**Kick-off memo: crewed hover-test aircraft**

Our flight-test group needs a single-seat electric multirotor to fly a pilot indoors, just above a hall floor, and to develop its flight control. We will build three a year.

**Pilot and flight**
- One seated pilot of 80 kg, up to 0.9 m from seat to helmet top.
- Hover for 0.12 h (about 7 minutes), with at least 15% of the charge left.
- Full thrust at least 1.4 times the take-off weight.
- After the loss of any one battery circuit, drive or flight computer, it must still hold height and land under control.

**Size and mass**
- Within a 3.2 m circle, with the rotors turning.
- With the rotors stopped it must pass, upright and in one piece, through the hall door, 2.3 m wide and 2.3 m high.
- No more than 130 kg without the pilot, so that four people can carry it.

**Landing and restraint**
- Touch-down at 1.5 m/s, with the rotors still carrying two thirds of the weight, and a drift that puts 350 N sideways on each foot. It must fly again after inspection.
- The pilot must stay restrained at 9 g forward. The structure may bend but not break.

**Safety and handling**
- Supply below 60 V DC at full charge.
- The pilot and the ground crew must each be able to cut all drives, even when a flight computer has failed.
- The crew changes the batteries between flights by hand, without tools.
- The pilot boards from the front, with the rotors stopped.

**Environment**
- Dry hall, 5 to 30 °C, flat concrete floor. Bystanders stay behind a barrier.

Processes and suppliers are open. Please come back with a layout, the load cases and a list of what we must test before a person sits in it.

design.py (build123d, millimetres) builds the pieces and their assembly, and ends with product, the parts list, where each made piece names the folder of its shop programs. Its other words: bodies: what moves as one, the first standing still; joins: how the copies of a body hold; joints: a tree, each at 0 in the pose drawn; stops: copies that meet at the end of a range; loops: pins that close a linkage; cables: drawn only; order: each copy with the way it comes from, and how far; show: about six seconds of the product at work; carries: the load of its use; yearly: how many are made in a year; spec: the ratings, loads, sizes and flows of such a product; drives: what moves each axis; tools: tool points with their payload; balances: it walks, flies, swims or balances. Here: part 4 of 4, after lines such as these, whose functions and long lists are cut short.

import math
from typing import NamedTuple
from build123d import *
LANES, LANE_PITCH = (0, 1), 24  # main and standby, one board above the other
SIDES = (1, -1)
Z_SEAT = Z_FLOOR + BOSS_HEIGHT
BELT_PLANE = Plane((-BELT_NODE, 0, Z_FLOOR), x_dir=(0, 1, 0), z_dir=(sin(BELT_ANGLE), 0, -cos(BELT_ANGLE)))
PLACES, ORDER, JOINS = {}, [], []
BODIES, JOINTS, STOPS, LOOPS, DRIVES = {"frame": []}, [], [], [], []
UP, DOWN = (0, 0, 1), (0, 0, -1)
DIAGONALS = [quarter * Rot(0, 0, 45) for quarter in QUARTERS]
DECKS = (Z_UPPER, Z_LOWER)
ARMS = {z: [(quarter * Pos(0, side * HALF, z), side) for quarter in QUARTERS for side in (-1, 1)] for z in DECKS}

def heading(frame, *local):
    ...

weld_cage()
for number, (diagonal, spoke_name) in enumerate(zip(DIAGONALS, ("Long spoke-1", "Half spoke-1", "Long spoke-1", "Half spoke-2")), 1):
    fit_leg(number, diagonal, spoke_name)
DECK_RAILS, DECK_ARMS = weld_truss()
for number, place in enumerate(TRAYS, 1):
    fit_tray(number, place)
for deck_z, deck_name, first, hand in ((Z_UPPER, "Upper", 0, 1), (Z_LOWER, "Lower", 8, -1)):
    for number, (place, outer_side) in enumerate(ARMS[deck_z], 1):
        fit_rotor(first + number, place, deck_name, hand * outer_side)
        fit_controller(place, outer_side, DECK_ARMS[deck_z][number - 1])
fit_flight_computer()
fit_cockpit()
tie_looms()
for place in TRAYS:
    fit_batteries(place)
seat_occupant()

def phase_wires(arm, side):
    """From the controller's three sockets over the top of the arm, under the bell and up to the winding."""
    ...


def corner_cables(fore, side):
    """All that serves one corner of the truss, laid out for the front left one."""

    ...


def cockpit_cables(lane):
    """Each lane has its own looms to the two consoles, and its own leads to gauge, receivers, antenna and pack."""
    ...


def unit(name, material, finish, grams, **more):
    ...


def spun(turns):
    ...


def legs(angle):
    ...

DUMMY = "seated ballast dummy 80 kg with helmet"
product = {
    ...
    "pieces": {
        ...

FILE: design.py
        "Pilot pin": unit("slotted spring pin ISO 8752 8 x 20, heavy duty, 42.76 kN", "spring steel", "oiled spring steel", 4.3),
        "Spring washer": unit("spring lock washer M6, DIN 127 B, 6.1 x 11.8 x 1.6", "zinc steel", "zinc steel", 0.855),
        "Lock nut M8": {"bought": "ISO7040 M8"},
        "Lock nut M6": {"bought": "ISO7040 M6"},
        "Lock nut M4": {"bought": "ISO10511 M4"},
        "Dummy body": unit(DUMMY, "weighted foam", "#1c1b1d fabric", 72000, prop=True),
        "Dummy arm": unit(DUMMY, "weighted foam", "#a0705c plastic", 1400, prop=True),
        "Dummy helmet": unit(DUMMY, "weighted foam", "black plastic", 5200, prop=True),
    },
    "bodies": BODIES,
    "joins": JOINS,
    "joints": JOINTS,
    "stops": STOPS,
    "loops": LOOPS,
    "drives": DRIVES,
    "tools": [{"on": "Seat-1", "at": (0, 0, Z_SEAT), "payload_kg": 80}],
    "carries": [{"on": ["Seat-1"], "newtons": 800}],
    "balances": True,
    # Rails
    #   44.4 V, eight strings of two packs, with a 250 A fuse between the two: 110 A in hover, 220 A with a string out, 250 A for seconds. 25 mm2 leads run to a 250 A string switch,
    #     and a copper link from there to two 125 A branch fuses. The packs' protection boards guard the charge; in flight a low string only warns, at the gauge.
    #     The packs are charged off the craft's circuit, through their own plugs and balance sockets.
    #   11.1 V, 0.5 A, once for each lane: an avionics pack, fused at 1.5 A on its flight board, which makes 5 V (1 A) and 3.3 V (0.2 A) from it. The key turns both boards on.
    # Motors 1 to 16: a 120 A controller each, fed from a branch fuse of its corner and deck by a 10 mm2 pair; three 10 mm2 phase wires and the thermistor's pair run along the arm.
    #   They are sensorless, are slowed electrically and have no holding brake. Motors and controllers stand in the downwash; there is no fan.
    # Two lanes, main and standby, share no pack, board, plug or loom. A controller obeys the main lane while its frames arrive, and else the standby one.
    # Each lane's corner loom carries four throttle lines, which bring back speed and temperatures, and enable, current and voltage of two string switches.
    # Stick and one receiver: the looms down the right rear upright. Throttle, key, stop button, battery gauge and the other receiver: those down the left one. Antenna: a lead from each board.
    # Stop loop, once for each lane and with no processor in it: 11.1 V, key, stop button, a relay in each of the two receivers, a resistor for each corner, enable of the string switches.
    #   Either loop holds the strings on. Key, stop button and either receiver each open both loops and so cut every drive; a receiver does so only on a coded command from its own transmitter.
    "cables": [
        *[wire for z in DECKS for arm, side in ARMS[z] for wire in phase_wires(arm, side)],
        *[wire for fore in SIDES for side in SIDES for wire in corner_cables(fore, side)],
        *[wire for lane in LANES for wire in cockpit_cables(lane)],
    ],
    "order": ORDER,
    "show": [
        {"move": {**spun(1), **legs(1.5), "throttle": -25}, "seconds": 1, "steady": True},
        {"move": {**spun(5), **legs(0), "throttle": 20}, "seconds": 1.5, "steady": True},
        {"move": {**spun(9), "stick.tilt": 12, "throttle": 0}, "seconds": 1, "steady": True},
        {"move": {**spun(13), "stick.tilt": 0, "stick.lean": 12}, "seconds": 1, "steady": True},
        {"move": {**spun(15), **legs(7), "stick.lean": 0, "throttle": -20}, "seconds": 0.8, "steady": True},
        {"move": {**spun(16), **legs(1.5), "throttle": -25}, "seconds": 0.8, "steady": True},
    ],
    "spec": {
        "grams": 95000, "size": [None, None, 2075], "volts": 44.4, "watts": 39000, "run_hours": 0.12,
        "loads": [
            {"on": "Upper propeller CW-1", "newtons": 222, "way": UP},  # full thrust
            {"on": "Foot-1", "newtons": 1400, "way": UP}, {"on": "Foot-1", "newtons": 350, "way": heading(DIAGONALS[0], 0, 1, 0)},  # a touch-down at 1.5 m/s, and its drift
            {"on": "Harness anchor-1", "newtons": 2100, "way": tuple(BELT_PLANE.y_dir)},  # the pilot thrown forward with 9 g
        ],
    },
}
